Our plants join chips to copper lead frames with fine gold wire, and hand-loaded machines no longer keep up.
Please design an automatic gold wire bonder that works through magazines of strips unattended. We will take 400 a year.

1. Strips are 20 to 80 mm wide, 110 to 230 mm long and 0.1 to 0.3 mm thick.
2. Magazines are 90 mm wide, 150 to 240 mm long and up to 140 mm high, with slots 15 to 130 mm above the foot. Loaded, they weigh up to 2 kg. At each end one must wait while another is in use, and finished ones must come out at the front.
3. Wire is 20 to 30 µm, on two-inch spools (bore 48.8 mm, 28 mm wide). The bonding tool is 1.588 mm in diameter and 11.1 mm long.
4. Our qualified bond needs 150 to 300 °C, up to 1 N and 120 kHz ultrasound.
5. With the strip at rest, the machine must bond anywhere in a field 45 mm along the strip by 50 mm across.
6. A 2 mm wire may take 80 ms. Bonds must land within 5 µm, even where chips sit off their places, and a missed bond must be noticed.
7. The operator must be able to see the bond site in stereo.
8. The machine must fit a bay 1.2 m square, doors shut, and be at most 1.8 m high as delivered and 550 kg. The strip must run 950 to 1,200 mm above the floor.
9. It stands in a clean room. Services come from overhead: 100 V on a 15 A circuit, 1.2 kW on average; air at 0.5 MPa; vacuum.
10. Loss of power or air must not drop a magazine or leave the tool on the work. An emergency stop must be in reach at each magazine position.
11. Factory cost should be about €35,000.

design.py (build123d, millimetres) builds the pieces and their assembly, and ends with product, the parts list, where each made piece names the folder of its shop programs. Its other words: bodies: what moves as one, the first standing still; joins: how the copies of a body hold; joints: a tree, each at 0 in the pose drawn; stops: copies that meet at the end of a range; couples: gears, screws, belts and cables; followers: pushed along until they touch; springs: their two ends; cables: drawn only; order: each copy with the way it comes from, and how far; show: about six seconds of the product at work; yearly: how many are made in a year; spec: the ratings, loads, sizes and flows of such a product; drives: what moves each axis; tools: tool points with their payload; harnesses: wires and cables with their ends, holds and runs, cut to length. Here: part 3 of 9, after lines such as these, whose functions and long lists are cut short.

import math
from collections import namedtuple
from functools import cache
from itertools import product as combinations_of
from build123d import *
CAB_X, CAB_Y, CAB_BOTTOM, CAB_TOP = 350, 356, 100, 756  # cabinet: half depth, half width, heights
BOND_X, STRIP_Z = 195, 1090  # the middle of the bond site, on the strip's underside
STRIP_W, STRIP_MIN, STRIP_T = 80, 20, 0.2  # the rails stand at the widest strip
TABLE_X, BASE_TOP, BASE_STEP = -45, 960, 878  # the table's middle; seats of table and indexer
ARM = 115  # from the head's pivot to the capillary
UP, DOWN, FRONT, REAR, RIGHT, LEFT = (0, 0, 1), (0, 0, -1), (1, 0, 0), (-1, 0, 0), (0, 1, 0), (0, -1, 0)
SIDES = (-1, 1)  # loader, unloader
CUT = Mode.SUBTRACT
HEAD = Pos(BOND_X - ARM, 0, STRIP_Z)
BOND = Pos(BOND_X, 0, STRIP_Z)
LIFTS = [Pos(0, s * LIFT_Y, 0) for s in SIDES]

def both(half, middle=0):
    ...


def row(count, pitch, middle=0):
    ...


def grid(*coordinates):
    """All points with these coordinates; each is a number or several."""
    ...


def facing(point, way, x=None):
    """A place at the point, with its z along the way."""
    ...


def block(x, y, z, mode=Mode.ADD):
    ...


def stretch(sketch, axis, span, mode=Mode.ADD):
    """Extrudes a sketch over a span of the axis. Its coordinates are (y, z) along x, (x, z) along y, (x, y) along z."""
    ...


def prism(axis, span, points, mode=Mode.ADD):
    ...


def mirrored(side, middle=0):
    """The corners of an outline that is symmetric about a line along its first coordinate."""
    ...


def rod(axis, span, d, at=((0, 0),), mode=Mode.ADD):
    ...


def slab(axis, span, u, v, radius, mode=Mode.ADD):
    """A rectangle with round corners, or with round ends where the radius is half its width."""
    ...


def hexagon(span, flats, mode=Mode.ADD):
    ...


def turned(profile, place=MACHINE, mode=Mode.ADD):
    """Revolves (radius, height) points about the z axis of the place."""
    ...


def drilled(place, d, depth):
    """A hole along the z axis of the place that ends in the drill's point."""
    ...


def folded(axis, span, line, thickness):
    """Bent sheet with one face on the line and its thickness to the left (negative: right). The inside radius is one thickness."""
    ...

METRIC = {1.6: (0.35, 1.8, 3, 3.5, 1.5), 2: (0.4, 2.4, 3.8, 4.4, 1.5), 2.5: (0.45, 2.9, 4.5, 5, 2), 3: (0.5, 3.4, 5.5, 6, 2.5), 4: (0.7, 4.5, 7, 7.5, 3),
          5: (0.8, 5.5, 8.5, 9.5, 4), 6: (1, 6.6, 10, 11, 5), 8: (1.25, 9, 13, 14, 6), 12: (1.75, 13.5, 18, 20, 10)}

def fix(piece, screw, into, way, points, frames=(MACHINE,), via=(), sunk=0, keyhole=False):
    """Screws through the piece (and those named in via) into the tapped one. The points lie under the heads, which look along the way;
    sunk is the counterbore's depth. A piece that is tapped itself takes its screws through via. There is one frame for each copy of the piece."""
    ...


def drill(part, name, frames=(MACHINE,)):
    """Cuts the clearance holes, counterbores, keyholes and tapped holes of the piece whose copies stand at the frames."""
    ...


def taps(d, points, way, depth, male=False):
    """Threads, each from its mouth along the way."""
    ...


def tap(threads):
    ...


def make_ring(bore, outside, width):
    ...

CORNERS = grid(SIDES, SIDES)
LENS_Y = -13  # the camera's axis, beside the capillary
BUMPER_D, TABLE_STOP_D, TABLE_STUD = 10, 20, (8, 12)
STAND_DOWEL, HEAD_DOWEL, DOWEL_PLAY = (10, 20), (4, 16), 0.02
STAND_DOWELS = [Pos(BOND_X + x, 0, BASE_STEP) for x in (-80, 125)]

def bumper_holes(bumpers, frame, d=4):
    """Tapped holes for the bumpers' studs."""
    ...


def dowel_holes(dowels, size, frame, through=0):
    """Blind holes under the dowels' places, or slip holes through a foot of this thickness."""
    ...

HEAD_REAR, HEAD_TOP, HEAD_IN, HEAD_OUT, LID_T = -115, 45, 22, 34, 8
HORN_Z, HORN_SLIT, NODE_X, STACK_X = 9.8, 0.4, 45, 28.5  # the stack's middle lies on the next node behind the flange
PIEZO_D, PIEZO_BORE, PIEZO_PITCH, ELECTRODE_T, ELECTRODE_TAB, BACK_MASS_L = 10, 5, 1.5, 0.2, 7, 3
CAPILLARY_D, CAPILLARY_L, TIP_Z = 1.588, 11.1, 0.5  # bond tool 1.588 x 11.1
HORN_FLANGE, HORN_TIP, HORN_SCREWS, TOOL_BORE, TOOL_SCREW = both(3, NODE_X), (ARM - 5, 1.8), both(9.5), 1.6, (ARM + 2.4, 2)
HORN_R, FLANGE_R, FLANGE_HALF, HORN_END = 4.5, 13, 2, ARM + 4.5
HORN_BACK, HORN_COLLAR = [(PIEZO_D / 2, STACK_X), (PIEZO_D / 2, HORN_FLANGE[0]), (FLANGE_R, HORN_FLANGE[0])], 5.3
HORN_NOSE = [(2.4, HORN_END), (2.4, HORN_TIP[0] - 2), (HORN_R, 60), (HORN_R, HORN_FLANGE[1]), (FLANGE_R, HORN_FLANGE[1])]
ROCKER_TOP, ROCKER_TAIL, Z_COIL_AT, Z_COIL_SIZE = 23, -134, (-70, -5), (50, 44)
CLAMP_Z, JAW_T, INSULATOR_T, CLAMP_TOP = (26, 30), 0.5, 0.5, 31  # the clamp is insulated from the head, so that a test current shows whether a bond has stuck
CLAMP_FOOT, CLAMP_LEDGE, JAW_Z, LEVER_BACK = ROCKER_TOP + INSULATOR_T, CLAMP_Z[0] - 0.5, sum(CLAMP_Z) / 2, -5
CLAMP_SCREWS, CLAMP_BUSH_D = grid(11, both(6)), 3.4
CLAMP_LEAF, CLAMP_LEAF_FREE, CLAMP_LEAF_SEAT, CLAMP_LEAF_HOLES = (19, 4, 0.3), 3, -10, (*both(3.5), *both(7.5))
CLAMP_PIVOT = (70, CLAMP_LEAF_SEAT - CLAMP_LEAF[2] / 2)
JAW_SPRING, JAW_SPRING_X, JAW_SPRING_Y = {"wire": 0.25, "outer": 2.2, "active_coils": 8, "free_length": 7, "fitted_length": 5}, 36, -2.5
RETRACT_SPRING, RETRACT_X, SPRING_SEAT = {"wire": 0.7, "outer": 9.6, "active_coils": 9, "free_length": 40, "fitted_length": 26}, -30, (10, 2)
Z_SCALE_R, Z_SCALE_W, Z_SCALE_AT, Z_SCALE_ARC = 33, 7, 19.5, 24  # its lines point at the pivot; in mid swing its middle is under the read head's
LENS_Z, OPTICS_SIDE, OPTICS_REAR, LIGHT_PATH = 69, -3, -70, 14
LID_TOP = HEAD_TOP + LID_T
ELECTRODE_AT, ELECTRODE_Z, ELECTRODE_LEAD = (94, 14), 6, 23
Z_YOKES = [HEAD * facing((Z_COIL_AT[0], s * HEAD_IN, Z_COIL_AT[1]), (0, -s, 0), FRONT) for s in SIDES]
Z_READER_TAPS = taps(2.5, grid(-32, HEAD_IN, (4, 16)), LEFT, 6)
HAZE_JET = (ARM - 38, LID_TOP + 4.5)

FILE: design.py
def make_z_coil():
    with BuildPart() as p:
        with BuildSketch():
            RectangleRounded(*Z_COIL_SIZE, 14)
            offset(amount=-11, mode=CUT)
        extrude(amount=6)
    return p.part


def make_z_yoke():
    with BuildPart() as p:
        block(both(25), both(28), (0, 12))
        drill(p, "Z yoke", Z_YOKES[:1])
    return p.part


def make_z_scale():
    with BuildPart() as p:
        with BuildSketch(Plane.XZ.rotated((0, 0, -Z_SCALE_ARC / 2))):
            with Locations((Z_SCALE_R, 0.5)):
                Rectangle(Z_SCALE_W, 1)
        revolve(axis=Axis.Z, revolution_arc=Z_SCALE_ARC)
    return p.part


def make_z_read_head():
    with BuildPart() as p:
        block((-40, -23), (13, HEAD_IN), (0, 20))
        tap(Z_READER_TAPS)
    return p.part


def make_horn():
    """120 kHz; it hangs by two flanges at a node. Bond horn: bore 1.6, slit clamp."""
    (neck, half_high), half_wide = HORN_TIP, TOOL_SCREW[1]
    with BuildSketch() as ears:
        with Locations((0, HORN_Z)):
            Circle(HORN_COLLAR)
            Rectangle(2 * FLANGE_R + 2, 2 * FLANGE_HALF)
        fillet(ears.vertices().filter_by_position(Axis.X, -HORN_R - 1, HORN_R + 1), 3.5)
    with BuildPart() as p:
        turned([(0, STACK_X), *HORN_BACK, *HORN_NOSE[::-1], (0, HORN_END)], facing((0, 0, HORN_Z), FRONT))
        stretch(ears.sketch, "x", (STACK_X, HORN_END), Mode.INTERSECT)
        for s in SIDES:
            block((neck, HORN_END), both(HORN_R), (HORN_Z + s * half_high, HORN_Z + s * HORN_R), CUT)
            block((neck, HORN_END), (s * half_wide, s * HORN_R), both(HORN_R, HORN_Z), CUT)
        rod("z", both(half_high, HORN_Z), TOOL_BORE, [(ARM, 0)], CUT)
        block((ARM, HORN_END), both(HORN_SLIT / 2), both(half_high, HORN_Z), CUT)
        drill(p, "Horn", [HEAD])
        rod("y", (0, half_wide), METRIC[1.6][1], [(TOOL_SCREW[0], HORN_Z)], CUT)
    return p.part


def make_piezo_electrode():
    """Two shims joined by a loop, so that the rings work in parallel."""
    with BuildPart() as p:
        for z in (0, 2 * PIEZO_PITCH):
            rod("z", (z, z + ELECTRODE_T), PIEZO_D)
        folded("y", both(1), [(4, 0), (ELECTRODE_TAB, 0), (ELECTRODE_TAB, z + ELECTRODE_T), (4, z + ELECTRODE_T)], ELECTRODE_T)
        rod("z", (0, z + ELECTRODE_T), PIEZO_BORE, mode=CUT)
    return p.part


def make_back_mass():
    return make_ring(PIEZO_BORE, PIEZO_D, BACK_MASS_L)


def make_piezo_sleeve():
    """Centres rings, electrodes and back mass on the bolt, and insulates them from it."""
    return make_ring(4, PIEZO_BORE, 4 * PIEZO_PITCH + BACK_MASS_L - 0.5)


def make_capillary():
    with BuildPart() as p:
        turned([(0.03, 0), (0.12, 0), (CAPILLARY_D / 2, 2.6), (CAPILLARY_D / 2, CAPILLARY_L), (0.35, CAPILLARY_L), (0.35, 2.6)])
    return p.part


def make_clamp_body():
    post = (CLAMP_PIVOT[0] - CLAMP_LEAF[0] / 2, CLAMP_PIVOT[0] - CLAMP_LEAF_FREE / 2)
    with BuildPart() as p:
        prism("z", (CLAMP_FOOT, CLAMP_TOP), [(6, -11), (20, -11), (20, JAW_T, 2), (ARM + 2, JAW_T), (ARM + 2, 2.5), (75, 5.5), (30, 5.5), (20, 11), (6, 11)])
        block((20, 36), (-20, JAW_T), (CLAMP_FOOT, CLAMP_LEDGE))  # the actuator's seat
        block(post, (CLAMP_LEAF_SEAT, JAW_T), (CLAMP_FOOT, CLAMP_LEDGE))
        block(post, (CLAMP_LEAF_SEAT, LEVER_BACK - 1), (CLAMP_FOOT, CLAMP_TOP))  # the leaf's seat
        rod("z", (CLAMP_FOOT, CLAMP_TOP), CLAMP_BUSH_D + 0.1, CLAMP_SCREWS, CUT)
        rod("y", (JAW_T, 5.5), 3, [(JAW_SPRING_X, JAW_Z)], CUT)  # M3
        rod("y", (CLAMP_LEAF_SEAT, LEVER_BACK), 1.6, [(CLAMP_PIVOT[0] + x, JAW_Z) for x in CLAMP_LEAF_HOLES[::2]], CUT)  # M1.6
    return p.part


def make_clamp_insulator():
    with BuildPart() as p:
        block((6, 40), both(11), (ROCKER_TOP, CLAMP_FOOT))
        rod("z", (ROCKER_TOP, CLAMP_FOOT), METRIC[2.5][1], CLAMP_SCREWS, CUT)
    return p.part


def make_clamp_bush():
    with BuildPart() as p:
        turned([(1.3, -4), (CLAMP_BUSH_D / 2, -4), (CLAMP_BUSH_D / 2, 0), (3, 0), (3, INSULATOR_T), (1.3, INSULATOR_T)])
    return p.part


def make_clamp_lever():
    near, far = CLAMP_PIVOT[0] + CLAMP_LEAF_FREE / 2, CLAMP_PIVOT[0] + CLAMP_LEAF[0] / 2
    with BuildPart() as p:
        prism("z", CLAMP_Z, [(26, LEVER_BACK), (near, LEVER_BACK, 2), (near, CLAMP_LEAF_SEAT), (far, CLAMP_LEAF_SEAT), (far, LEVER_BACK, 2), (ARM + 2, -2.5), (ARM + 2, -JAW_T), (26, -JAW_T)])
        rod("y", (JAW_SPRING_Y, 0), 2.4, [(JAW_SPRING_X, JAW_Z)], CUT)
        drill(p, "Clamp lever", [HEAD])
    return p.part


def make_clamp_leaf():
    long, wide, thick = CLAMP_LEAF
    with BuildPart() as p:
        block(both(long / 2), both(wide / 2), (0, thick))
        rod("z", (0, thick), METRIC[1.6][1], grid(CLAMP_LEAF_HOLES, 0), CUT)
    return p.part


def make_wire_guide():
    """Keeps the wire in the middle of the jaws as the head swings."""
    with BuildPart() as p:
        block(both(2), (-1.5, 2.5), (0, 0.5))
        turned([(0, 0), (0.15, 0), (0.15, 0.2), (0.45, 0.5), (0, 0.5)], mode=CUT)
    return p.part


def coil_spring(sizes):
    return make_ring(sizes["outer"] - 2 * sizes["wire"], sizes["outer"], sizes["fitted_length"])


def make_jaw_spring():
    return coil_spring(JAW_SPRING)


def make_retract_spring():
    return coil_spring(RETRACT_SPRING)


def make_clamp_actuator():
    with BuildPart() as p:
        block(both(5), (-15, -2), (CLAMP_LEDGE - JAW_Z, 3.5))
        rod("y", (-7, -2), 2.1, mode=CUT)
    return p.part


def make_actuator_tip():
    with BuildPart() as p:
        rod("y", (-6.5, 0), 2)
        rod("y", (-1, 0), 3.6)
    return p.part


def make_optics_body():
    with BuildPart() as p:
        block((OPTICS_REAR, ARM + 11), both(10, LENS_Y), (LID_TOP, LENS_Z + 12))
        prism("z", (LID_TOP, LID_TOP + 6), mirrored([(OPTICS_REAR, 21), (-35, 21), (-35, 10, 6.5), (-25, 10)], LENS_Y))
        drilled(facing((OPTICS_REAR, LENS_Y, LENS_Z), FRONT), LIGHT_PATH, ARM - OPTICS_REAR)
        rod("z", (LID_TOP, LENS_Z + 6), 12, [(ARM, LENS_Y)], CUT)
        rod("y", (OPTICS_SIDE, LENS_Y - 2), 3, [HAZE_JET], CUT)  # M3; air that cools the horn and clears the heat haze
        rod("z", (LID_TOP, HAZE_JET[1]), 1.5, [(HAZE_JET[0], LENS_Y)], CUT)
        drill(p, "Optics body", [HEAD])
    return p.part


def make_objective():
    with BuildPart() as p:
        turned([(0, -8), (5, -8), (9, -11), (10, -11), (10, -4), (8, 0), (6, 0), (6, 21), (0, 21)])
    return p.part


def make_camera():
    with BuildPart() as p:
        slab("z", (0, 32), both(14.5), both(14.5), 2)
        rod("z", (-20, 0), 14)
    return p.part


def make_tensioner():
    """Air enters from the side and leaves upward along the wire."""
    with BuildPart() as p:
        block(both(10, ARM), (OPTICS_SIDE, OPTICS_SIDE + 8), (66, 94))
        rod("z", (66, 94), 1, [(ARM, 0)], CUT)
        drilled(facing((ARM, 0, 94), DOWN), 2, 20)
        rod("y", (0, OPTICS_SIDE + 8), 3, [(ARM, 87)], CUT)
        drill(p, "Tensioner", [HEAD])
    return p.part


def make_electrode_holder():
    x, y = ELECTRODE_AT
    with BuildPart() as p:
        prism("x", both(8, x), [(OPTICS_SIDE, LID_TOP), (y - 4, LID_TOP, 2), (y - 4, 16), (y + 4, 16), (y + 4, LID_TOP + 10), (OPTICS_SIDE, LID_TOP + 10)])
        rod("z", (16, 24), 1.05, [ELECTRODE_AT], CUT)
        rod("y", (y - 1, y + 4), 3, [(x, ELECTRODE_LEAD)], CUT)  # the spark lead is soldered to the electrode in here
        drill(p, "Electrode holder", [HEAD])
    return p.part


def make_spark_electrode():
    with BuildPart() as p:
        with BuildLine(Plane.XZ):
            FilletPolyline((0, 18), (0, 0), (23.5, 0), radius=3)
        with BuildSketch(Plane.XY.offset(18)):
            Circle(0.5)
        sweep()
    return p.part


# ---------------------------------------------------------------- guides and screw drives
# rail: width, height, holes across; block: width, length, holes along and across, thread and its depth
Guide = namedtuple("Guide", "wide high rows block_w block_l along across d deep")
NARROW, WIDE = Guide(15, 10, 0, 32, 43, 10, 12.5, 3, 5.5), Guide(42, 9.5, both(11.5), 60, 55, 10, 22.5, 4, 4.5)
GUIDE_H, GUIDE_PITCH, RAIL_HEAD = 16, 40, 5
LEAD, SCREW_D, JOURNAL, AXIS_H = 4, 10, 6, 28
MOTOR, MOTOR_HOLES, MOTOR_PILOT, MOTOR_SHAFT = 42, 15.5, 22, 5  # NEMA 17
MOTOR_SHAFT_L = 16  # the motors are ordered with their shafts cut to this length
THRUST_Z, THRUST_D, THRUST_WALL, SHOULDER_BORE = (37, 49), 17, 2, 14  # a matched pair of 706 angular-contact bearings, back to back, from the motor's face
RING_D, RING_PITCH, RING_FACE, RING_TAPPED, RING_SLOT = 18, 1, 31, 5, (3, 1.2)  # M18 x 1
RING_NOSE = [(8.25, THRUST_Z[0]), (8.25, THRUST_Z[0] - 2), (RING_D / 2, THRUST_Z[0] - 2.75)]
SEAT_686, SEAT_688 = 12.985, 15.985  # N7 seats of the bearings
NUT_FACE, NUT_HOLES = 10, (9, 10)
MOTOR_TAPS, MOTOR_SEAT = taps(3, grid(both(MOTOR_HOLES), both(MOTOR_HOLES), 0), DOWN, 4.5), 4
MOTOR_SCREWS = grid(both(MOTOR_HOLES), both(MOTOR_HOLES), MOTOR_SEAT)
NUT_TAPS = taps(4, grid(both(NUT_HOLES[0]), NUT_FACE, both(NUT_HOLES[1])), LEFT, 9)
LOCK_THREAD = taps(JOURNAL, [(0, 0, 26)], UP, 6, male=True)
RING_THREADS = [[thread | {"pitch": RING_PITCH} for thread in taps(RING_D, [(0, 0, RING_FACE)], UP, long, male)] for long, male in ((RING_TAPPED, False), (RING_NOSE[-1][1] - RING_FACE, True))]


def rail_holes(guide, length):
    return grid(row(int((length - 10) // GUIDE_PITCH) + 1, GUIDE_PITCH), guide.rows, RAIL_HEAD)


def block_holes(guide, above=0):
    return grid(both(guide.along), both(guide.across), GUIDE_H + above)


def block_taps(guide):
    return taps(guide.d, block_holes(guide), DOWN, guide.deep)


def on(places, points):
    """The points of each place, in the machine's frame."""
    return [tuple((place * Pos(p)).position) for place in places for p in points]


def rail_section(guide, play):
    y, top = guide.wide / 2 + play, guide.high + play
    side = [(y, 0), (y, 5), (y - 1.2, 6.5), (y, 8), (y, top)]
    return side + [(-u, v) for u, v in side[::-1]]


@cache
def make_guide_rail(guide, length):
    holes = [h[:2] for h in rail_holes(guide, length)]
    with BuildPart() as p:
        prism("x", both(length / 2), rail_section(guide, 0))
        rod("z", (0, guide.high), METRIC[guide.d][1], holes, CUT)
        rod("z", (RAIL_HEAD, guide.high), METRIC[guide.d][3], holes, CUT)
        if guide.rows:
            block(both(length / 2), both(4), (guide.high - 1, guide.high), CUT)  # a channel between the two rows
    return p.part


@cache
def make_guide_block(guide):
    with BuildPart() as p:
        block(both(guide.block_l / 2), both(guide.block_w / 2), (4, GUIDE_H))
        prism("x", both(guide.block_l / 2), rail_section(guide, 0.03), CUT)
        tap(block_taps(guide))
    return p.part


def end_stops(guide, block_place, travel, side):
    """Two bumpers beside the rail, which the block meets at the ends of its travel."""
    reach = (guide.block_l + BUMPER_D) / 2
    return [block_place * Pos(x, side * (guide.wide + BUMPER_D + 1) / 2, 0) for x in (travel[0] - reach, travel[1] + reach)]


# ---------------------------------------------------------------- indexer, about the bond site
FRONT_EDGE, REAR_EDGE = BOND * Pos(STRIP_W / 2, 0, 0), BOND * Pos(-STRIP_W / 2, 0, 0)
WIDTH_TRAVEL, FEED_TRAVEL = (STRIP_W - STRIP_MIN) / 2, 53
WIDTH_RANGE = (-1, WIDTH_TRAVEL)  # each rail can open beyond the widest strip
STAND_X, STAND_Y, STAND_T, STAND_TOP = (-100, 140), 104, 12, -100
STAND_FOOT = BASE_STEP - STRIP_Z
STAND_FLOOR = STAND_FOOT + STAND_T
PLATE_Z = (STAND_TOP + GUIDE_H, STAND_TOP + GUIDE_H + 8)
RAIL_HALF, RAIL_BOTTOM, RAIL_TOP, RAIL_SEAT, SEAT_HALF = 156, -2.8, 2, (23.5, 31.5), 32
WIDTH_Y, WIDTH_Z = STAND_Y + AXIS_H, -135
FEED_X, FEED_SCREW_X, FEED_BLOCK_Y = 42, 82, 25
BEAM_FOOT = PLATE_Z[1] + GUIDE_H
CLAW_Y, CLAW_W, CLAW_AXIS, CLAW_FLAT, CLAW_SHAFT_D = 100, 8, (42, -10), 2.5, 5.96
CLAW_JAW, CLAW_REACH = (-6, -1.5), {-1: CLAW_Y + CLAW_W / 2, 1: 118}  # the output jaws, shut behind the strip, push it 3 into the magazine
JAW_RAMP = (3, 0.8)  # lifts a sagging strip onto each lower jaw

CAM_Z, CAM_SHAFT_D, ROLLER_D, ROLLER_Z = -178, 10, 13, -155
CAM_W, CAM_JOURNAL, CAM_FLAT, CAM_ENDS, ROLLER_RISE = 8, 8.005, (-62, 70), (-122, 99), ROLLER_Z - CAM_Z  # the journals are k5
HEATER_CAM_D, HEATER_THROW, CLAMP_CAM_D, CLAMP_THROW = 30, 1.8, 34.5, 1.4
HEATER_LIFT, CLAMP_LIFT = ROLLER_RISE + HEATER_THROW - (HEATER_CAM_D + ROLLER_D) / 2, (CLAMP_CAM_D + ROLLER_D) / 2 + CLAMP_THROW - ROLLER_RISE
# The heater cam stops this far short of its top, so that the stored pulse count sets the bond height, by up to 0.3 more.
# The clamp's roller is then 0.4 off its cam, and the springs press the window clamp onto the strip.
CAM_RESERVE = math.degrees(math.acos((ROLLER_RISE**2 + HEATER_THROW**2 - (HEATER_CAM_D + ROLLER_D)**2 / 4) / (2 * ROLLER_RISE * HEATER_THROW)))
CAM_OPEN = round(180 - CAM_RESERVE)
YOKE_Z, POST_D, POST_TOP, HEATER_POSTS, CLAMP_POSTS = (-160, -150), 10, -46, 22, 77
BUSH_Z, BUSH_L, BUSH_SEAT, BUSH_PLAY = -117, 55, 19.02, 0.004  # long bushings, matched to their posts and set in retaining compound
LIFT_SPRING = {"wire": 1.2, "outer": 14, "active_coils": 9, "free_length": 45, "fitted_length": BUSH_Z - YOKE_Z[1]}
HEATER_X, HEATER_Y, CARTRIDGE_D, CARTRIDGE_L, CARTRIDGE_OUT = 33, 38, 6.5, 70, 5
SIDE_HEATER_Y, SIDE_BRACKET_Y, SIDE_CARTRIDGE_Z = 87, 108, -10.5
SIDE_HEATER_TOP, LEDGE_T = -0.5, 0.3  # the strip runs close over the outer heaters; the rear rail is relieved to a thin ledge where they pass under it
BLOCK_HALF, CARTRIDGE_BORES, VACUUM_Z, HEATER_WAY = 13, grid(both(7.5), -19), POST_TOP + 5.5, (0, 40)
CARRIER_TOP, BLOCK_Z, VACUUM_D = POST_TOP + 10, (-28, -10), 3.5
WINDOW, DIE_PITCH, PANEL_PITCH, STRIP_Y = (9.4, 52), (12, 10), 58, (-145, 30)
WINDOW_TOP, WINDOW_LIP, WINDOW_RELIEF = STRIP_T + 2.5, 30, 1.1
WINDOW_NECK, WINDOW_CROWN, ARM_SPLAY = (12, 6, 0.6), 0.02, 6  # the arms splay to clear the head
ARM_POST, ARM_HALF, STRAP_T = (-76, -64), 5, 5
GALLERY_D, GALLERY_Y, GALLERY_Z, GALLERY_END = 2.5, row(5, DIE_PITCH[1]), -5, 2 * DIE_PITCH[0] + 2
BELT_Y, BELT_W, PULLEYS_D, BELT_SPAN = -117, 6, (24.96, 12.22), 69.7  # 2 mm pitch, 40 and 20 teeth; outside the stand, where the belt slips off
BELT_TAKE_UP = 3  # the motor slides so far each way

WALLS = [BOND * Pos(0, s * (STAND_Y - STAND_T / 2), 0) for s in SIDES]
WIDTH_RAILS = [BOND * Pos(20, y, STAND_TOP) for y in both(55)]
FRONT_BLOCKS, REAR_BLOCKS = ([BOND * Pos(x, y, STAND_TOP) for y in both(55)] for x in (80, -66))
FEED_RAIL = FRONT_EDGE * Pos(FEED_X, 0, PLATE_Z[1]) * Rot(0, 0, 90)
FEED_BLOCKS = [FEED_RAIL * Pos(x, 0, 0) for x in both(FEED_BLOCK_Y)]
WIDTH_STOPS = end_stops(NARROW, FRONT_BLOCKS[0], (-WIDTH_RANGE[1], -WIDTH_RANGE[0]), 1) + end_stops(NARROW, REAR_BLOCKS[0], WIDTH_RANGE, 1)
FEED_STOPS = end_stops(NARROW, FEED_RAIL, both(FEED_TRAVEL + FEED_BLOCK_Y), 1)
CAM_AXIS = BOND * facing((0, 0, CAM_Z), RIGHT, UP) * Rot(0, 0, CAM_RESERVE)
CAM_BEARINGS = [CAM_AXIS * Pos(0, 0, z - 2.5) for z in both(STAND_Y - STAND_T + 2.5)]
HEATER_CAM, CLAMP_CAM = CAM_AXIS * Pos(0, 0, -49), CAM_AXIS * Pos(0, 0, 49)
CAM_MOTOR = BOND * facing((BELT_SPAN, MOTOR_SEAT - STAND_Y, CAM_Z), LEFT, FRONT)
PULLEYS = [BOND * facing((x, BELT_Y, CAM_Z), RIGHT, UP) for x in (0, BELT_SPAN)]
LIFT_POSTS = [BOND * Pos(0, y, YOKE_Z[1]) for y in (*both(HEATER_POSTS), *both(CLAMP_POSTS))]
ROLLERS = [BOND * facing((0, y, ROLLER_Z), LEFT) for y in (-40, 58)]
CLAMP_ARMS = [BOND * Pos(0, s * CLAMP_POSTS, 0) * Rot(0, 0, -s * ARM_SPLAY) for s in SIDES]
SIDE_HEATERS = [BOND * Pos(0, y, 0) * Rot(0, 0, turn) for y, turn in zip(both(SIDE_HEATER_Y), (180, 0))]
SIDE_BRACKETS = [BOND * Pos(0, y, 0) for y in both(SIDE_BRACKET_Y)]
CARTRIDGES = [*(BOND * facing((x, HEATER_Y + CARTRIDGE_OUT, z), LEFT, UP) for x, z in CARTRIDGE_BORES),
              *(h * facing((0, HEATER_Y + CARTRIDGE_OUT, SIDE_CARTRIDGE_Z), LEFT, UP) for h in SIDE_HEATERS)]
REAR_SUPPORTS = [REAR_EDGE * Pos(-10, y, 0) for y in both(142)]
ROLLER_STUD = taps(5, [(0, 0, 0)], DOWN, 9, male=True)
# they see steel flags under the edges of both plates and the claw beam's end
SLIDE_SENSORS = [BOND * Pos(135, 0, STAND_TOP) * Rot(0, 0, 90), BOND * Pos(-82, 20, STAND_TOP) * Rot(0, 0, 180), FRONT_EDGE * Pos(21.5, WIDTH_Y, PLATE_Z[1])]
FLAG, FLAG_HOLES, SENSING_GAP = (40, 8, 1.5), (28, 36), 1
HOME_FLAGS = [FRONT_EDGE * facing((104, 0, PLATE_Z[0]), DOWN, REAR), REAR_EDGE * facing((-48, 20, PLATE_Z[0]), DOWN, FRONT),
              FRONT_EDGE * facing((21.5, CLAW_Y - CLAW_W / 2, BEAM_FOOT), DOWN, LEFT)]
# the home cam's vane enters a light barrier shortly before heater and clamp stand fully open
VANE_R, VANE_T, BEAM_R, HOME_LEAD = 16, 2, 13, 8
HOME_CAM = CAM_AXIS * Pos(0, 0, -68)
CAM_SENSOR = Pos(BOND_X, HOME_CAM.position.Y + VANE_T / 2, STRIP_Z + STAND_FLOOR) * Rot(0, 0, 180)
SENSOR_FOOT = 13

# the elevators' sizes stand here, as they share the screw drive
COLUMN_X, LIFT_RAIL_Y, LIFT_SCREW_Y, LIFT_MOTOR_Z, TINE_TOP = (54, 66), -22, 38, 1112, 1065
# front rail, rear rail, feed, loader, unloader: z runs along the screw from the motor's face, y away from the foot
DRIVES = [BOND * facing((-15, WIDTH_Y, WIDTH_Z), FRONT, DOWN), BOND * facing((34, -WIDTH_Y, WIDTH_Z), REAR, DOWN),
          FRONT_EDGE * facing((FEED_SCREW_X, -114, PLATE_Z[1] + AXIS_H), RIGHT, REAR),
          *(lift * facing((COLUMN_X[1] + AXIS_H, LIFT_SCREW_Y, LIFT_MOTOR_Z), DOWN, RIGHT) for lift in LIFTS)]
WIDTH_SCREW, FEED_SCREW, LIFT_SCREW = 120, 198, 324  # where the thread ends
BALL_NUTS = [d * Pos(0, 0, z) * Rot(0, 0, turn) for d, z, turn in zip(DRIVES, (100, 100, 122, 82, 82), (90, 90, 0, 0, 0))]
END_BLOCKS = [d * Pos(0, 0, z) for d, z in zip(DRIVES[2:], (FEED_SCREW, LIFT_SCREW, LIFT_SCREW))]
THRUST_BEARINGS = [d * Pos(0, 0, THRUST_Z[0]) for d in DRIVES]
NUT_POSTS = [Pos(n.position) * Pos(0, 0, NUT_FACE) for n in BALL_NUTS[:2]]
NUT_POST_H = PLATE_Z[0] - WIDTH_Z - NUT_FACE


def nut_holes(nut, above):
    return on([nut], grid(both(NUT_HOLES[0]), NUT_FACE + above, both(NUT_HOLES[1])))


fix("Stepper", "Cap M3x8", "Stepper", UP, MOTOR_SCREWS, [*DRIVES[:3], CAM_MOTOR], via=["Drive housing"])
fix("Brake stepper", "Cap M3x8", "Brake stepper", UP, MOTOR_SCREWS, DRIVES[3:])
for seat, which in (("Stand wall", (0, 1)), ("Front plate", (2,)), ("Column", (3, 4))):
    fix("Drive housing", "Cap M4x16", seat, RIGHT, grid(both(16), 8 - AXIS_H, (16, 42)), [d if k in which else None for k, d in enumerate(DRIVES)])
    fix("End block", "Cap M4x16", seat, RIGHT, grid(both(16), 8 - AXIS_H, 6), [e if k in which else None for k, e in enumerate(END_BLOCKS, 2)])
fix("Stand wall", "Cap M5x16", "Stand wall", DOWN, on(WALLS, grid(row(2, 200, 20), 0, STAND_FOOT + 5.5)), via=["Stand base"], sunk=5.5)
fix("Stand base", "Cap M6x25", "Base", UP, grid((-85, 125), both(116), STAND_FLOOR), [BOND])
fix("Stand top", "Cap M5x20", "Stand wall", UP, grid((-85, 40, 125), both(STAND_Y - STAND_T / 2), STAND_TOP), [BOND])
fix("Heater cam", "Set M3x4", "Heater cam", FRONT, [(CAM_SHAFT_D / 2 + 3.5, 0, 12)], [HEATER_CAM], sunk=1)
fix("Clamp cam", "Set M3x4", "Clamp cam", FRONT, [(CAM_SHAFT_D / 2 + 3.5, 0, 12)], [CLAMP_CAM], sunk=1)
fix("Home cam", "Set M3x4", "Home cam", FRONT, [(CAM_SHAFT_D / 2 + 3.5, 0, 12)], [HOME_CAM], sunk=1)
fix("Width rail", "Cap M3x10", "Stand top", UP, rail_holes(NARROW, 230), WIDTH_RAILS)
fix("Feed rail", "Cap M3x10", "Front plate", UP, rail_holes(NARROW, 230), [FEED_RAIL])
for plate, blocks, nut in (("Front plate", FRONT_BLOCKS, BALL_NUTS[0]), ("Rear plate", REAR_BLOCKS, BALL_NUTS[1])):
    fix(plate, "Cap M3x8", "Width block", UP, on(blocks, block_holes(NARROW, 4)), sunk=4)
    fix(plate, "Cap M4x50", "Width nut", UP, nut_holes(nut, NUT_POST_H + 3.5), via=["Nut post"], sunk=4.5)
fix("Front support", "Cap M4x16", "Front support", DOWN, grid(9, both(22), PLATE_Z[0]), [FRONT_EDGE], via=["Front plate"])
fix("Heater bracket", "Cap M4x16", "Heater bracket", DOWN, grid(STRIP_W / 2 + 9, both(6), PLATE_Z[0]), SIDE_BRACKETS, via=["Front plate"])
fix("Rear support", "Cap M3x16", "Rear support", DOWN, grid(3, both(5), PLATE_Z[0]), REAR_SUPPORTS, via=["Rear plate"])
fix("Front rail", "Cap M3x10", "Front support", UP, grid(sum(RAIL_SEAT) / 2, both(22), RAIL_TOP), [FRONT_EDGE])
fix("Rear rail", "Cap M3x10", "Rear support", UP, on(REAR_SUPPORTS, grid(0, both(5), RAIL_TOP)))
fix("Side heater", "Cap M4x25", "Heater bracket", UP, grid(both(12), SIDE_BRACKET_Y - SIDE_HEATER_Y, -8), SIDE_HEATERS, via=["Side insulator"], sunk=8 + SIDE_HEATER_TOP)
fix("Claw beam", "Cap M3x12", "Feed block", UP, on(FEED_BLOCKS, block_holes(NARROW, 8)))
fix("Nut bridge", "Cap M4x12", "Feed nut", UP, nut_holes(BALL_NUTS[2], 6))
fix("Nut bridge", "Cap M4x12", "Claw beam", UP, grid((39, 51), 0, PLATE_Z[1] + AXIS_H + NUT_FACE + 6), [FRONT_EDGE])
fix("Claw solenoid", "Cap M3x8", "Claw beam", FRONT, grid(29, both(7, -70), -33), [FRONT_EDGE])
for side, hand in zip(SIDES, ("Input", "Output")):
    fix(f"{hand} lower claw", "Cap M3x10", "Claw beam", (0, side, 0), grid(21.5, side * (CLAW_Y + 0.7), (-28, -40)), [FRONT_EDGE], sunk=3.3)
    fix(f"{hand} upper claw", "Set M3x4", f"{hand} upper claw", FRONT, [(CLAW_AXIS[0] + CLAW_FLAT + 4, side * (CLAW_Y - CLAW_W), CLAW_AXIS[1])], [FRONT_EDGE], sunk=1.5)
fix("Heater yoke", "Cap M5x12", "Lift post", DOWN, grid(0, both(HEATER_POSTS), YOKE_Z[0] + 5.5), [BOND], sunk=5.5)
fix("Clamp yoke", "Cap M5x12", "Lift post", DOWN, grid(0, both(CLAMP_POSTS), YOKE_Z[0] + 5.5), [BOND], sunk=5.5)
fix("Heater carrier", "Cap M5x12", "Lift post", UP, grid(0, both(HEATER_POSTS), POST_TOP + 4.5), [BOND], sunk=5.5)
fix("Clamp arm", "Cap M5x16", "Lift post", UP, [(0, 0, CARRIER_TOP)], CLAMP_ARMS)
fix("Heater block", "Cap M4x30", "Heater carrier", UP, grid(0, both(32), -14.5), [BOND], via=["Heater insulator"], sunk=4.5)
fix("Cartridge", "Set M3x4", "Heater block", REAR, [(-CARTRIDGE_D / 2 - 4, 0, 50)], [*CARTRIDGES[:2], None, None], sunk=2)
fix("Cartridge", "Set M3x4", "Side heater", REAR, [(-CARTRIDGE_D / 2 - 4, 0, 50)], [None, None, *CARTRIDGES[2:]], sunk=1)
fix("Heater plate", "Cap M3x8", "Heater block", UP, grid(both(10), both(34), -5), [BOND], sunk=5)
fix("Gallery plugs", "Set M3x4", "Heater plate", REAR, grid(0.5 - HEATER_X, GALLERY_Y, GALLERY_Z), [BOND], sunk=1)
fix("Window strap", "Cap M4x12", "Clamp arm", UP, [(sum(ARM_POST) / 2, 0, WINDOW_TOP + STRAP_T)], CLAMP_ARMS)
for seat, which in (("Stand top", (0, 1)), ("Front plate", (2,))):
    fix("Slide sensor", "Cap M3x10", seat, UP, [(8.5, 0, 5)], [s if k in which else None for k, s in enumerate(SLIDE_SENSORS)])
fix("Cam sensor", "Cap M3x10", "Stand base", UP, grid(both(9.5), 0, 4), [CAM_SENSOR])
for seat, flag in zip(("Front plate", "Rear plate", "Claw beam"), HOME_FLAGS):
    fix("Home flag", "Pan M3x6", seat, UP, grid(FLAG_HOLES, 0, FLAG[2]), [f if f is flag else None for f in HOME_FLAGS])


def make_drive_housing(tapped=True):
    half, far = MOTOR / 2, THRUST_Z[1] + THRUST_WALL
    with BuildPart() as p:
        block(both(half), (-AXIS_H, 8 - AXIS_H), (0, far))
        block(both(half), (-AXIS_H, half), (0, MOTOR_SEAT))
        block(both(12), (-AXIS_H, 12), (RING_FACE, far))
        rod("z", (0, MOTOR_SEAT), MOTOR_PILOT + 0.05, mode=CUT)
        rod("z", (RING_FACE, THRUST_Z[1]), THRUST_D, mode=CUT)
        rod("z", (THRUST_Z[1], far), SHOULDER_BORE, mode=CUT)
        if tapped:
            rod("z", (RING_FACE, RING_FACE + RING_TAPPED), RING_D, mode=CUT)
        drill(p, "Drive housing", DRIVES[:1])
    return p.part


def make_bearing_ring():
    """Clamps the outer rings against the housing's shoulder, as the lock nut does the inner ones against the screw's."""
    with BuildPart() as p:
        turned([(SHOULDER_BORE / 2, RING_FACE), (SHOULDER_BORE / 2, THRUST_Z[0]), *RING_NOSE, (RING_D / 2, RING_FACE)])
        block(both(RING_D / 2), both(RING_SLOT[0] / 2), (RING_FACE, RING_FACE + RING_SLOT[1]), CUT)  # for a peg spanner
    return p.part


def make_end_block():
    with BuildPart() as p:
        block(both(MOTOR / 2), (-AXIS_H, 8 - AXIS_H), (0, 12))
        block(both(12), (-AXIS_H, 9.5), (0, 12))
        rod("z", (0, 6), SEAT_686, mode=CUT)
        rod("z", (0, 12), 11, mode=CUT)
        drill(p, "End block", END_BLOCKS[:1])
    return p.part


@cache
def make_stepper(length):
    with BuildPart() as p:
        block(both(MOTOR / 2), both(MOTOR / 2), (-length, 0))
        chamfer(p.edges().filter_by(Axis.Z), 4)
        rod("z", (0, 2), MOTOR_PILOT)
        rod("z", (-30, 2), MOTOR_SHAFT + 0.06, mode=CUT)
        tap(MOTOR_TAPS)
    return p.part


@cache
def make_stepper_shaft():
    with BuildPart() as p:
        rod("z", (-29.9, MOTOR_SHAFT_L), MOTOR_SHAFT)
    return p.part


def make_coupling():
    with BuildPart() as p:
        turned([(MOTOR_SHAFT / 2, 6.5), (9.5, 6.5), (9.5, 25.5), (JOURNAL / 2, 25.5), (JOURNAL / 2, 16.5), (MOTOR_SHAFT / 2, 16.5)])
    return p.part


def make_lock_nut():
    with BuildPart() as p:
        hexagon((27, 31), 10)
        rod("z", (31, THRUST_Z[0]), 8)
        rod("z", (27, THRUST_Z[0]), JOURNAL, mode=CUT)
    return p.part


@cache
def make_ball_screw(end, tail):
    with BuildPart() as p:
        rod("z", (MOTOR_SHAFT_L + 1, end + tail), JOURNAL)
        rod("z", (THRUST_Z[1], end), 8)
        rod("z", (THRUST_Z[1] + 2, end - 2), SCREW_D)
    return p.part


@cache
def make_ball_nut():
    with BuildPart() as p:
        Box(26, 2 * NUT_FACE, 30)
        rod("z", both(15), SCREW_D + 0.1, mode=CUT)
        tap(NUT_TAPS)
    return p.part


def make_slide_sensor():
    face = GUIDE_H - FLAG[2] - SENSING_GAP
    with BuildPart() as p:
        prism("y", both(4), [(-4, 0), (SENSOR_FOOT, 0), (SENSOR_FOOT, 5), (4, 5), (4, face), (-4, face)])
        drill(p, "Slide sensor", SLIDE_SENSORS[:1])
    return p.part


def make_home_flag():
    with BuildPart() as p:
        slab("z", (0, FLAG[2]), (0, FLAG[0]), both(FLAG[1] / 2), 1)
        drill(p, "Home flag", HOME_FLAGS[:1])
    return p.part


def make_cam_sensor():
    with BuildPart() as p:
        block(both(SENSOR_FOOT), both(6.5), (0, 4))
        for y in both(4.5):
            block(both(3.5), both(2, y), (0, CAM_Z - STAND_FLOOR - BEAM_R + 2.5))
        drill(p, "Cam sensor", [CAM_SENSOR])
    return p.part


def make_stand_base():
    with BuildPart() as p:
        block(STAND_X, both(125), (STAND_FOOT, STAND_FLOOR))
        dowel_holes(STAND_DOWELS, STAND_DOWEL, BOND, STAND_T)
        drill(p, "Stand base", [BOND])
    return p.part


def stand_wall(part, side):
    block(STAND_X, both(STAND_T / 2), (STAND_FLOOR, STAND_TOP - STAND_T))
    rod("y", both(STAND_T / 2), 14, [(0, CAM_Z)], CUT)
    rod("y", (-side * STAND_T / 2, side * (5 - STAND_T / 2)), SEAT_688, [(0, CAM_Z)], CUT)
    drill(part, "Stand wall", [WALLS[side > 0]])


def make_stand_wall():
    with BuildPart() as p:
        stand_wall(p, 1)
    return p.part


def make_motor_wall():
    """The stand's left wall; the cam motor lies in its pocket, on slots that tension the belt."""
    seat = MOTOR_SEAT - STAND_T / 2
    slots = [(MOTOR_PILOT + 0.5, BELT_SPAN, CAM_Z), *grid(METRIC[3][1], both(MOTOR_HOLES, BELT_SPAN), both(MOTOR_HOLES, CAM_Z))]
    with BuildPart() as p:
        stand_wall(p, -1)
        slab("y", (seat, STAND_T / 2), both(MOTOR / 2 + BELT_TAKE_UP + 1, BELT_SPAN), (STAND_FOOT, CAM_Z + MOTOR / 2 + 1), 6.5, CUT)
        for wide, x, z in slots:
            slab("y", (-STAND_T / 2, seat), both(wide / 2 + BELT_TAKE_UP, x), both(wide / 2, z), wide / 2, CUT)
    return p.part


def make_stand_top():
    thick = (STAND_TOP - STAND_T, STAND_TOP)
    with BuildPart() as p:
        block(STAND_X, both(STAND_Y), thick)
        rod("z", thick, BUSH_SEAT, grid(0, (*both(HEATER_POSTS), *both(CLAMP_POSTS))), CUT)
        slab("z", thick, both(12, HEATER_WAY[0]), both(6, HEATER_WAY[1]), 6, CUT)  # the heater's leads and hose come up here
        bumper_holes(WIDTH_STOPS, BOND)
        drill(p, "Stand top", [BOND])
    return p.part


def make_camshaft():
    shoulder = STAND_Y - STAND_T
    with BuildPart() as p:
        rod("z", CAM_ENDS, CAM_JOURNAL)
        chamfer(p.edges().filter_by(GeomType.CIRCLE), 0.5)
        rod("z", both(shoulder), CAM_SHAFT_D - 0.02)
        block((CAM_SHAFT_D / 2 - 0.5, CAM_SHAFT_D), both(5), CAM_FLAT, CUT)  # flat for the cams' set screws
    return p.part


def eccentric(name, place, d, throw, stock):
    """A round cam whose middle lies the throw from the shaft's, toward the flat; stock is left on its rim for grinding."""
    with BuildPart() as p:
        rod("z", (0, CAM_W), d + 2 * stock, [(throw, 0)])
        rod("z", (CAM_W, 2 * CAM_W), 18)
        rod("z", (0, 2 * CAM_W), CAM_SHAFT_D, mode=CUT)
        drill(p, name, [place])
    return p.part


def make_heater_cam(stock=0):
    return eccentric("Heater cam", HEATER_CAM, HEATER_CAM_D, HEATER_THROW, stock)


def make_clamp_cam(stock=0):
    return eccentric("Clamp cam", CLAMP_CAM, CLAMP_CAM_D, -CLAMP_THROW, stock)


def make_home_cam():
    with BuildPart() as p:
        rod("z", (0, VANE_T), 2 * VANE_R)
        split(bisect_by=Plane.XZ.rotated((0, 0, HOME_LEAD)), keep=Keep.TOP)
        rod("z", (0, 2 * CAM_W), 18)
        fillet([edge for edge in p.edges().filter_by(Axis.Z) if abs(edge.length - VANE_T) < 0.01 and edge.center().length < VANE_R / 1.5], 2.5)
        rod("z", (0, 2 * CAM_W), CAM_SHAFT_D, mode=CUT)
        drill(p, "Home cam", [HOME_CAM])
    return p.part


def make_pulley(d, bore):
    r, half = d / 2, BELT_W / 2 + 0.5
    with BuildPart() as p:
        turned([(bore / 2, -half - 1), (r + 2, -half - 1), (r + 2, -half), (r, -half), (r, half), (r + 2, half), (r + 2, 12), (bore / 2, 12)])
    return p.part


def make_cam_belt():
    lean = math.asin((PULLEYS_D[0] - PULLEYS_D[1]) / 2 / BELT_SPAN)
    with BuildPart() as p:
        for back, mode in ((1.2, Mode.ADD), (0, CUT)):
            wheels = [(x, d / 2 + back) for x, d in zip((0, BELT_SPAN), PULLEYS_D)]
            run = [(x + r * math.sin(lean), r * math.cos(lean)) for x, r in wheels]
            with BuildSketch() as s:
                with BuildLine():
                    Line(*run)
                    ThreePointArc(run[1], (BELT_SPAN + wheels[1][1], 0), (run[1][0], -run[1][1]))
                    Line(*((x, -y) for x, y in run))
                    ThreePointArc(run[0], (-wheels[0][1], 0), (run[0][0], -run[0][1]))
                make_face()
            extrude(s.sketch, amount=BELT_W / 2, both=True, mode=mode)
    return p.part


def make_lift_post():
    with BuildPart() as p:
        rod("z", (0, POST_TOP - YOKE_Z[1]), POST_D)
        chamfer(p.edges().filter_by(GeomType.CIRCLE), 0.5)
        drill(p, "Lift post", LIFT_POSTS[:1])
    return p.part


def make_lift_spring():
    return coil_spring(LIFT_SPRING)


def make_cam_roller():
    with BuildPart() as p:
        turned([(0, -9), (2.5, -9), (2.5, 0), (4.5, 0), (4.5, 0.5), (ROLLER_D / 2, 0.5), (ROLLER_D / 2, 9.5), (0, 9.5)])
    return p.part


def make_heater_yoke():
    end = ROLLERS[0].position.Y
    with BuildPart() as p:
        block(both(10), (end, HEATER_POSTS + 10), YOKE_Z)
        rod("y", (end, end + 11), 5, [(0, ROLLER_Z)], CUT)
        drill(p, "Heater yoke", [BOND])
    return p.part


def make_clamp_yoke():
    ear = ROLLERS[1].position.Y
    with BuildPart() as p:
        block((-28, 9), both(CLAMP_POSTS + 9), YOKE_Z)
        slab("z", YOKE_Z, (-14, 20), both(ear), 5, CUT)
        rod("y", (ear, ear + 11), 5, [(0, ROLLER_Z)], CUT)
        drill(p, "Clamp yoke", [BOND])
    return p.part


def make_heater_carrier():
    with BuildPart() as p:
        block(both(12), both(HEATER_Y), (POST_TOP, CARRIER_TOP))
        rod("z", (VACUUM_Z - 2.5, CARRIER_TOP), VACUUM_D, mode=CUT)
        rod("x", (-12, 0), 3, [(0, VACUUM_Z)], CUT)  # M3, under the insulator, for a vacuum hose of PTFE
        drill(p, "Heater carrier", [BOND])
    return p.part


def make_heater_insulator():
    with BuildPart() as p:
        block(both(12), both(HEATER_Y), (CARRIER_TOP, BLOCK_Z[0]))
        rod("z", (CARRIER_TOP, BLOCK_Z[0]), VACUUM_D, mode=CUT)
        drill(p, "Heater insulator", [BOND])
    return p.part


def make_heater_block():
    """Narrow enough for the rails to close on the narrowest strip."""
    with BuildPart() as p:
        block(both(BLOCK_HALF), both(HEATER_Y), BLOCK_Z)
        rod("y", both(HEATER_Y), CARTRIDGE_D, CARTRIDGE_BORES, CUT)
        rod("z", BLOCK_Z, VACUUM_D, mode=CUT)
        drill(p, "Heater block", [BOND])
    return p.part


DIE_SITES = grid(row(5, DIE_PITCH[0]), row(5, DIE_PITCH[1]))


def make_heater_plate():
    """Made for the device and changed with the strip's width, like the window clamp: a vacuum hole under each die."""
    with BuildPart() as p:
        block(both(HEATER_X), both(HEATER_Y), (-10, 0))
        slab("z", (-10, GALLERY_Z), both(2.5), both(23), 2.5, CUT)
        rod("x", (-HEATER_X, GALLERY_END), GALLERY_D, grid(GALLERY_Y, GALLERY_Z), CUT)
        rod("z", (GALLERY_Z, 0), 1.2, DIE_SITES, CUT)
        drill(p, "Heater plate", [BOND])
    return p.part


def make_clamp_arm():
    rear, front = ARM_POST
    with BuildPart() as p:
        prism("y", both(ARM_HALF), [(8, POST_TOP), (8, CARRIER_TOP), (front, CARRIER_TOP, 5), (front, WINDOW_TOP), (rear, WINDOW_TOP), (rear, POST_TOP)])
        drill(p, "Clamp arm", CLAMP_ARMS[:1])
    return p.part


def make_window_clamp(relieved=True):
    """A window over each row of dies. The frame hangs between its wings by two thin necks, which pass force but no moment, so it levels itself
    on the strip; its face is lapped to a slight crown, so the ribs bear first. The wings clear the next panels' dies and wires."""
    half, (wide, long, thick) = CLAMP_POSTS + ARM_HALF + 4, WINDOW_NECK
    with BuildPart() as p:
        block(both(HEATER_X), both(half), (STRIP_T, WINDOW_TOP))
        for x in row(5, DIE_PITCH[0]):
            slab("z", (STRIP_T, WINDOW_TOP), both(WINDOW[0] / 2, x), both(WINDOW[1] / 2), 1.5, CUT)
        for e, s in CORNERS:
            slab("z", (STRIP_T, WINDOW_TOP), (e * wide / 2, e * 2 * HEATER_X), (s * WINDOW_LIP, s * (WINDOW_LIP + long)), 2, CUT)
        for s in SIDES * relieved:
            block(both(HEATER_X), (s * WINDOW_LIP, s * half), (STRIP_T, WINDOW_RELIEF), CUT)
            block(both(HEATER_X), (s * WINDOW_LIP, s * (WINDOW_LIP + long)), (STRIP_T, WINDOW_TOP - thick), CUT)
    return p.part


def make_window_strap():
    with BuildPart() as p:
        slab("z", (WINDOW_TOP, WINDOW_TOP + STRAP_T), (ARM_POST[0], 20), both(ARM_HALF), 3)
        drill(p, "Window strap", CLAMP_ARMS[:1])
    return p.part


def make_lead_frame():
    with BuildPart() as p:
        block(both(STRIP_W / 2), STRIP_Y, (0, STRIP_T))
        with BuildSketch(Plane.XY.offset(STRIP_T)):
            with Locations(*grid(0, row(3, PANEL_PITCH, -PANEL_PITCH))), Locations(*DIE_SITES):
                Rectangle(4, 4)
        extrude(amount=0.25)
    return p.part


def make_front_plate():
    with BuildPart() as p:
        block((4, 104), both(150), PLATE_Z)
        bumper_holes(FEED_STOPS, FRONT_EDGE)
        drill(p, "Front plate", [FRONT_EDGE])
    return p.part


def make_rear_plate():
    with BuildPart() as p:
        block((-48, -3), both(152), PLATE_Z)
        drill(p, "Rear plate", [REAR_EDGE])
    return p.part


def make_nut_post():
    with BuildPart() as p:
        block(both(15), both(13), (0, NUT_POST_H))
        drill(p, "Nut post", NUT_POSTS[:1])
    return p.part


def make_front_support():
    """Cranked, so that the rail closes over the lowered heater plate."""
    near, far = RAIL_SEAT
    with BuildPart() as p:
        prism("y", both(SEAT_HALF), [(4, PLATE_Z[1]), (14, PLATE_Z[1]), (14, -21), (far, -21), (far, RAIL_BOTTOM), (near, RAIL_BOTTOM), (near, -14), (4, -14)])
        drill(p, "Front support", [FRONT_EDGE])
    return p.part


def make_rear_support():
    with BuildPart() as p:
        prism("y", both(10), [(-1, PLATE_Z[1]), (7, PLATE_Z[1]), (7, RAIL_BOTTOM), (-3, RAIL_BOTTOM), (-3, -15), (-1, -20, 6)])
        drill(p, "Rear support", REAR_SUPPORTS[:1])
    return p.part


HEATER_RELIEFS = [[(y + s * (HEATER_Y + over), z) for s, over, z in ((-1, 4, RAIL_BOTTOM), (-1, 1, -LEDGE_T), (1, 1, -LEDGE_T), (1, 4, RAIL_BOTTOM))] for y in both(SIDE_HEATER_Y)]
TRACK_MOUTH = [(RAIL_HALF - 12, 0), (RAIL_HALF, -1), (RAIL_HALF, 1.3), (RAIL_HALF - 12, 0.5)]
TRACK_GROOVE, TRACK_LIP = TRACK_MOUTH + [(-y, z) for y, z in TRACK_MOUTH[::-1]], 1
TRACK_PLAY, TRACK_FLARE = 0.3, (2.5, 20)  # a side: the widest copper strip grows 0.45 at 350 C; the mouths catch a strip that comes 2.5 off the middle


def track_rail(outward, wide, grooved):
    """The strip's edge runs in a groove whose ends flare up, down and sideways."""
    flare, run = TRACK_FLARE
    prism("z", (RAIL_BOTTOM, RAIL_TOP), mirrored([(-outward * TRACK_LIP, RAIL_HALF), (outward * wide, RAIL_HALF)]))
    if grooved:
        with BuildPart(mode=Mode.PRIVATE) as groove:
            prism("x", (-outward * TRACK_LIP, outward * flare), TRACK_GROOVE)
            side = [(-TRACK_LIP, RAIL_HALF), (flare, RAIL_HALF), (TRACK_PLAY, RAIL_HALF - run)]
            prism("z", (RAIL_BOTTOM, RAIL_TOP), mirrored([(outward * x, y) for x, y in side]), Mode.INTERSECT)
        add(groove.part, mode=CUT)


def make_front_rail(grooved=True):
    with BuildPart() as p:
        track_rail(1, 13, grooved)
        prism("z", (RAIL_BOTTOM, RAIL_TOP), mirrored([(5, SEAT_HALF + 12), (13, SEAT_HALF + 12), (13, SEAT_HALF, 8), (RAIL_SEAT[1], SEAT_HALF)]))
        drill(p, "Front rail", [FRONT_EDGE])
    return p.part


def make_rear_rail(grooved=True):
    with BuildPart() as p:
        track_rail(-1, 16, grooved)
        for relief in HEATER_RELIEFS * grooved:
            prism("x", (-16, TRACK_LIP), relief, CUT)
        drill(p, "Rear rail", [REAR_EDGE])
    return p.part


def make_heater_bracket():
    inner, outer = STRIP_W / 2 + 4, STRIP_W / 2 + 14
    with BuildPart() as p:
        prism("y", both(12), [(inner, PLATE_Z[1]), (outer, PLATE_Z[1]), (outer, -26), (-18, -26), (-18, -36), (inner, -44, 6)])
        drill(p, "Heater bracket", SIDE_BRACKETS[:1])
    return p.part


def make_side_insulator():
    with BuildPart() as p:
        block(both(18), both(12), (-26, -18))
        drill(p, "Side insulator", SIDE_BRACKETS[:1])
    return p.part


def make_side_heater():
    """Preheater and afterheater travel with the front rail and pass under the rear one."""
    with BuildPart() as p:
        block(both(HEATER_X - 1), both(HEATER_Y), (-18, SIDE_HEATER_TOP))
        rod("y", both(HEATER_Y), CARTRIDGE_D, [(0, SIDE_CARTRIDGE_Z)], CUT)
        drill(p, "Side heater", SIDE_HEATERS[1:])
    return p.part


def make_claw_beam():
    with BuildPart() as p:
        block((17, 26), both(CLAW_Y - CLAW_W / 2), (BEAM_FOOT, -22))
        for half, top in ((48, BEAM_FOOT + 8), (9, PLATE_Z[1] + AXIS_H + NUT_FACE)):
            prism("z", (BEAM_FOOT, top), mirrored([(20, half + 8), (26, half + 8), (26, half, 4.5), (58, half)]))
        drill(p, "Claw beam", [FRONT_EDGE])
    return p.part


def make_nut_bridge():
    seat = PLATE_Z[1] + AXIS_H + NUT_FACE
    with BuildPart() as p:
        block((33, FEED_SCREW_X + 14), (-9, 23), (seat, seat + 6))
        drill(p, "Nut bridge", [FRONT_EDGE])
    return p.part


def lower_claw(name, side, ramped):
    (x, z), (tip, heel), thick = CLAW_AXIS, CLAW_JAW, both(CLAW_W / 2, side * CLAW_Y)
    with BuildPart() as p:
        prism("y", thick, [(tip, 0), (heel, 0), (heel, -12, 2), (x - 8, -12, 2), (x - 8, z + 8), (x + 8, z + 8), (x + 8, -20), (26, -20, 2), (26, -46), (17, -46), (17, -20, 2), (tip, -20)])
        block(CLAW_JAW, (side * CLAW_Y, side * CLAW_REACH[side]), (-4, 0))
        if ramped:
            prism("x", CLAW_JAW, [(thick[0], -JAW_RAMP[1]), (thick[0] + JAW_RAMP[0], 0), (thick[0], 0)], CUT)
        rod("y", thick, 6, [CLAW_AXIS], CUT)
        drill(p, name, [FRONT_EDGE])
    return p.part


def upper_claw(name, side):
    (x, z), inner, outer = CLAW_AXIS, side * (CLAW_Y - 1.5 * CLAW_W), side * (CLAW_Y + CLAW_W / 2)
    hub = (inner, side * (CLAW_Y - CLAW_W / 2 - 0.1))
    with BuildPart() as p:
        block(both(8, x), hub, (z - 8, 5))
        block((CLAW_JAW[0], x + 8), (inner, outer), (RAIL_TOP + 0.5, 5))
        block(CLAW_JAW, (side * (CLAW_Y - CLAW_W / 2), side * CLAW_REACH[side]), (STRIP_T, 5))
        if side > 0:
            fillet(p.edges().filter_by(Axis.Z).sort_by_distance((CLAW_JAW[1], outer, 4))[0], 6)
        rod("y", hub, 6, [CLAW_AXIS], CUT)
        drill(p, name, [FRONT_EDGE])
    return p.part


def make_input_lower_claw(ramped=True):
    return lower_claw("Input lower claw", -1, ramped)


def make_output_lower_claw(ramped=True):
    return lower_claw("Output lower claw", 1, ramped)


def make_input_upper_claw():
    return upper_claw("Input upper claw", -1)


def make_output_upper_claw():
    return upper_claw("Output upper claw", 1)


CLAW_SHAFT = FRONT_EDGE * facing((CLAW_AXIS[0], 0, CLAW_AXIS[1]), RIGHT, FRONT)


def make_claw_shaft():
    half = CLAW_Y + CLAW_W / 2
    with BuildPart() as p:
        rod("z", both(half), CLAW_SHAFT_D)
        chamfer(p.edges().filter_by(GeomType.CIRCLE), 0.4)
        block((CLAW_FLAT, 4), both(3), both(half - CLAW_W), CUT)
    return p.part


def make_claw_solenoid():
    with BuildPart() as p:
        prism("y", both(12, -70), [(26, -39), (29, -39), (29, -26), (54, -26), (54, 1), (32, 1), (32, -23), (26, -23)])
        rod("y", both(12, -70), 10.1, [CLAW_AXIS], CUT)
        drill(p, "Claw solenoid", [FRONT_EDGE])
    return p.part


# ---------------------------------------------------------------- magazine stackers
BAY_HALF, SOLE_TOP, COLUMN_TOP = 92, CAB_TOP + 12, 1298
LIFT_TRAVEL, LENGTH_TRAVEL, EJECT_TRAVEL, PUSH_TRAVEL, PRESS_TRAVEL = (-220, 15), (-35, 83), 100, 75, 5
FORK_X, FORK_BOTTOM, TINE_Y, TINE_END = (116, 126), TINE_TOP - 35, 40, 236
CROSS_X, CROSS_Y, CROSS_HALF, CROSS_Z, SLIDER_Y = 100, 290, 135, 1211, 305
MAGAZINE_X, MAGAZINE_Y = (150, 241), (168, 350)  # between the guides; the arms are plain plates, cut for one width of magazine
GUIDE_X, GUIDE_Z, GUIDE_T, GUIDE_W = (129, 167), (870, 1378), 10, 18
INNER_FLANGE, OUTER_FLANGE = STRIP_Z + 10, 1060
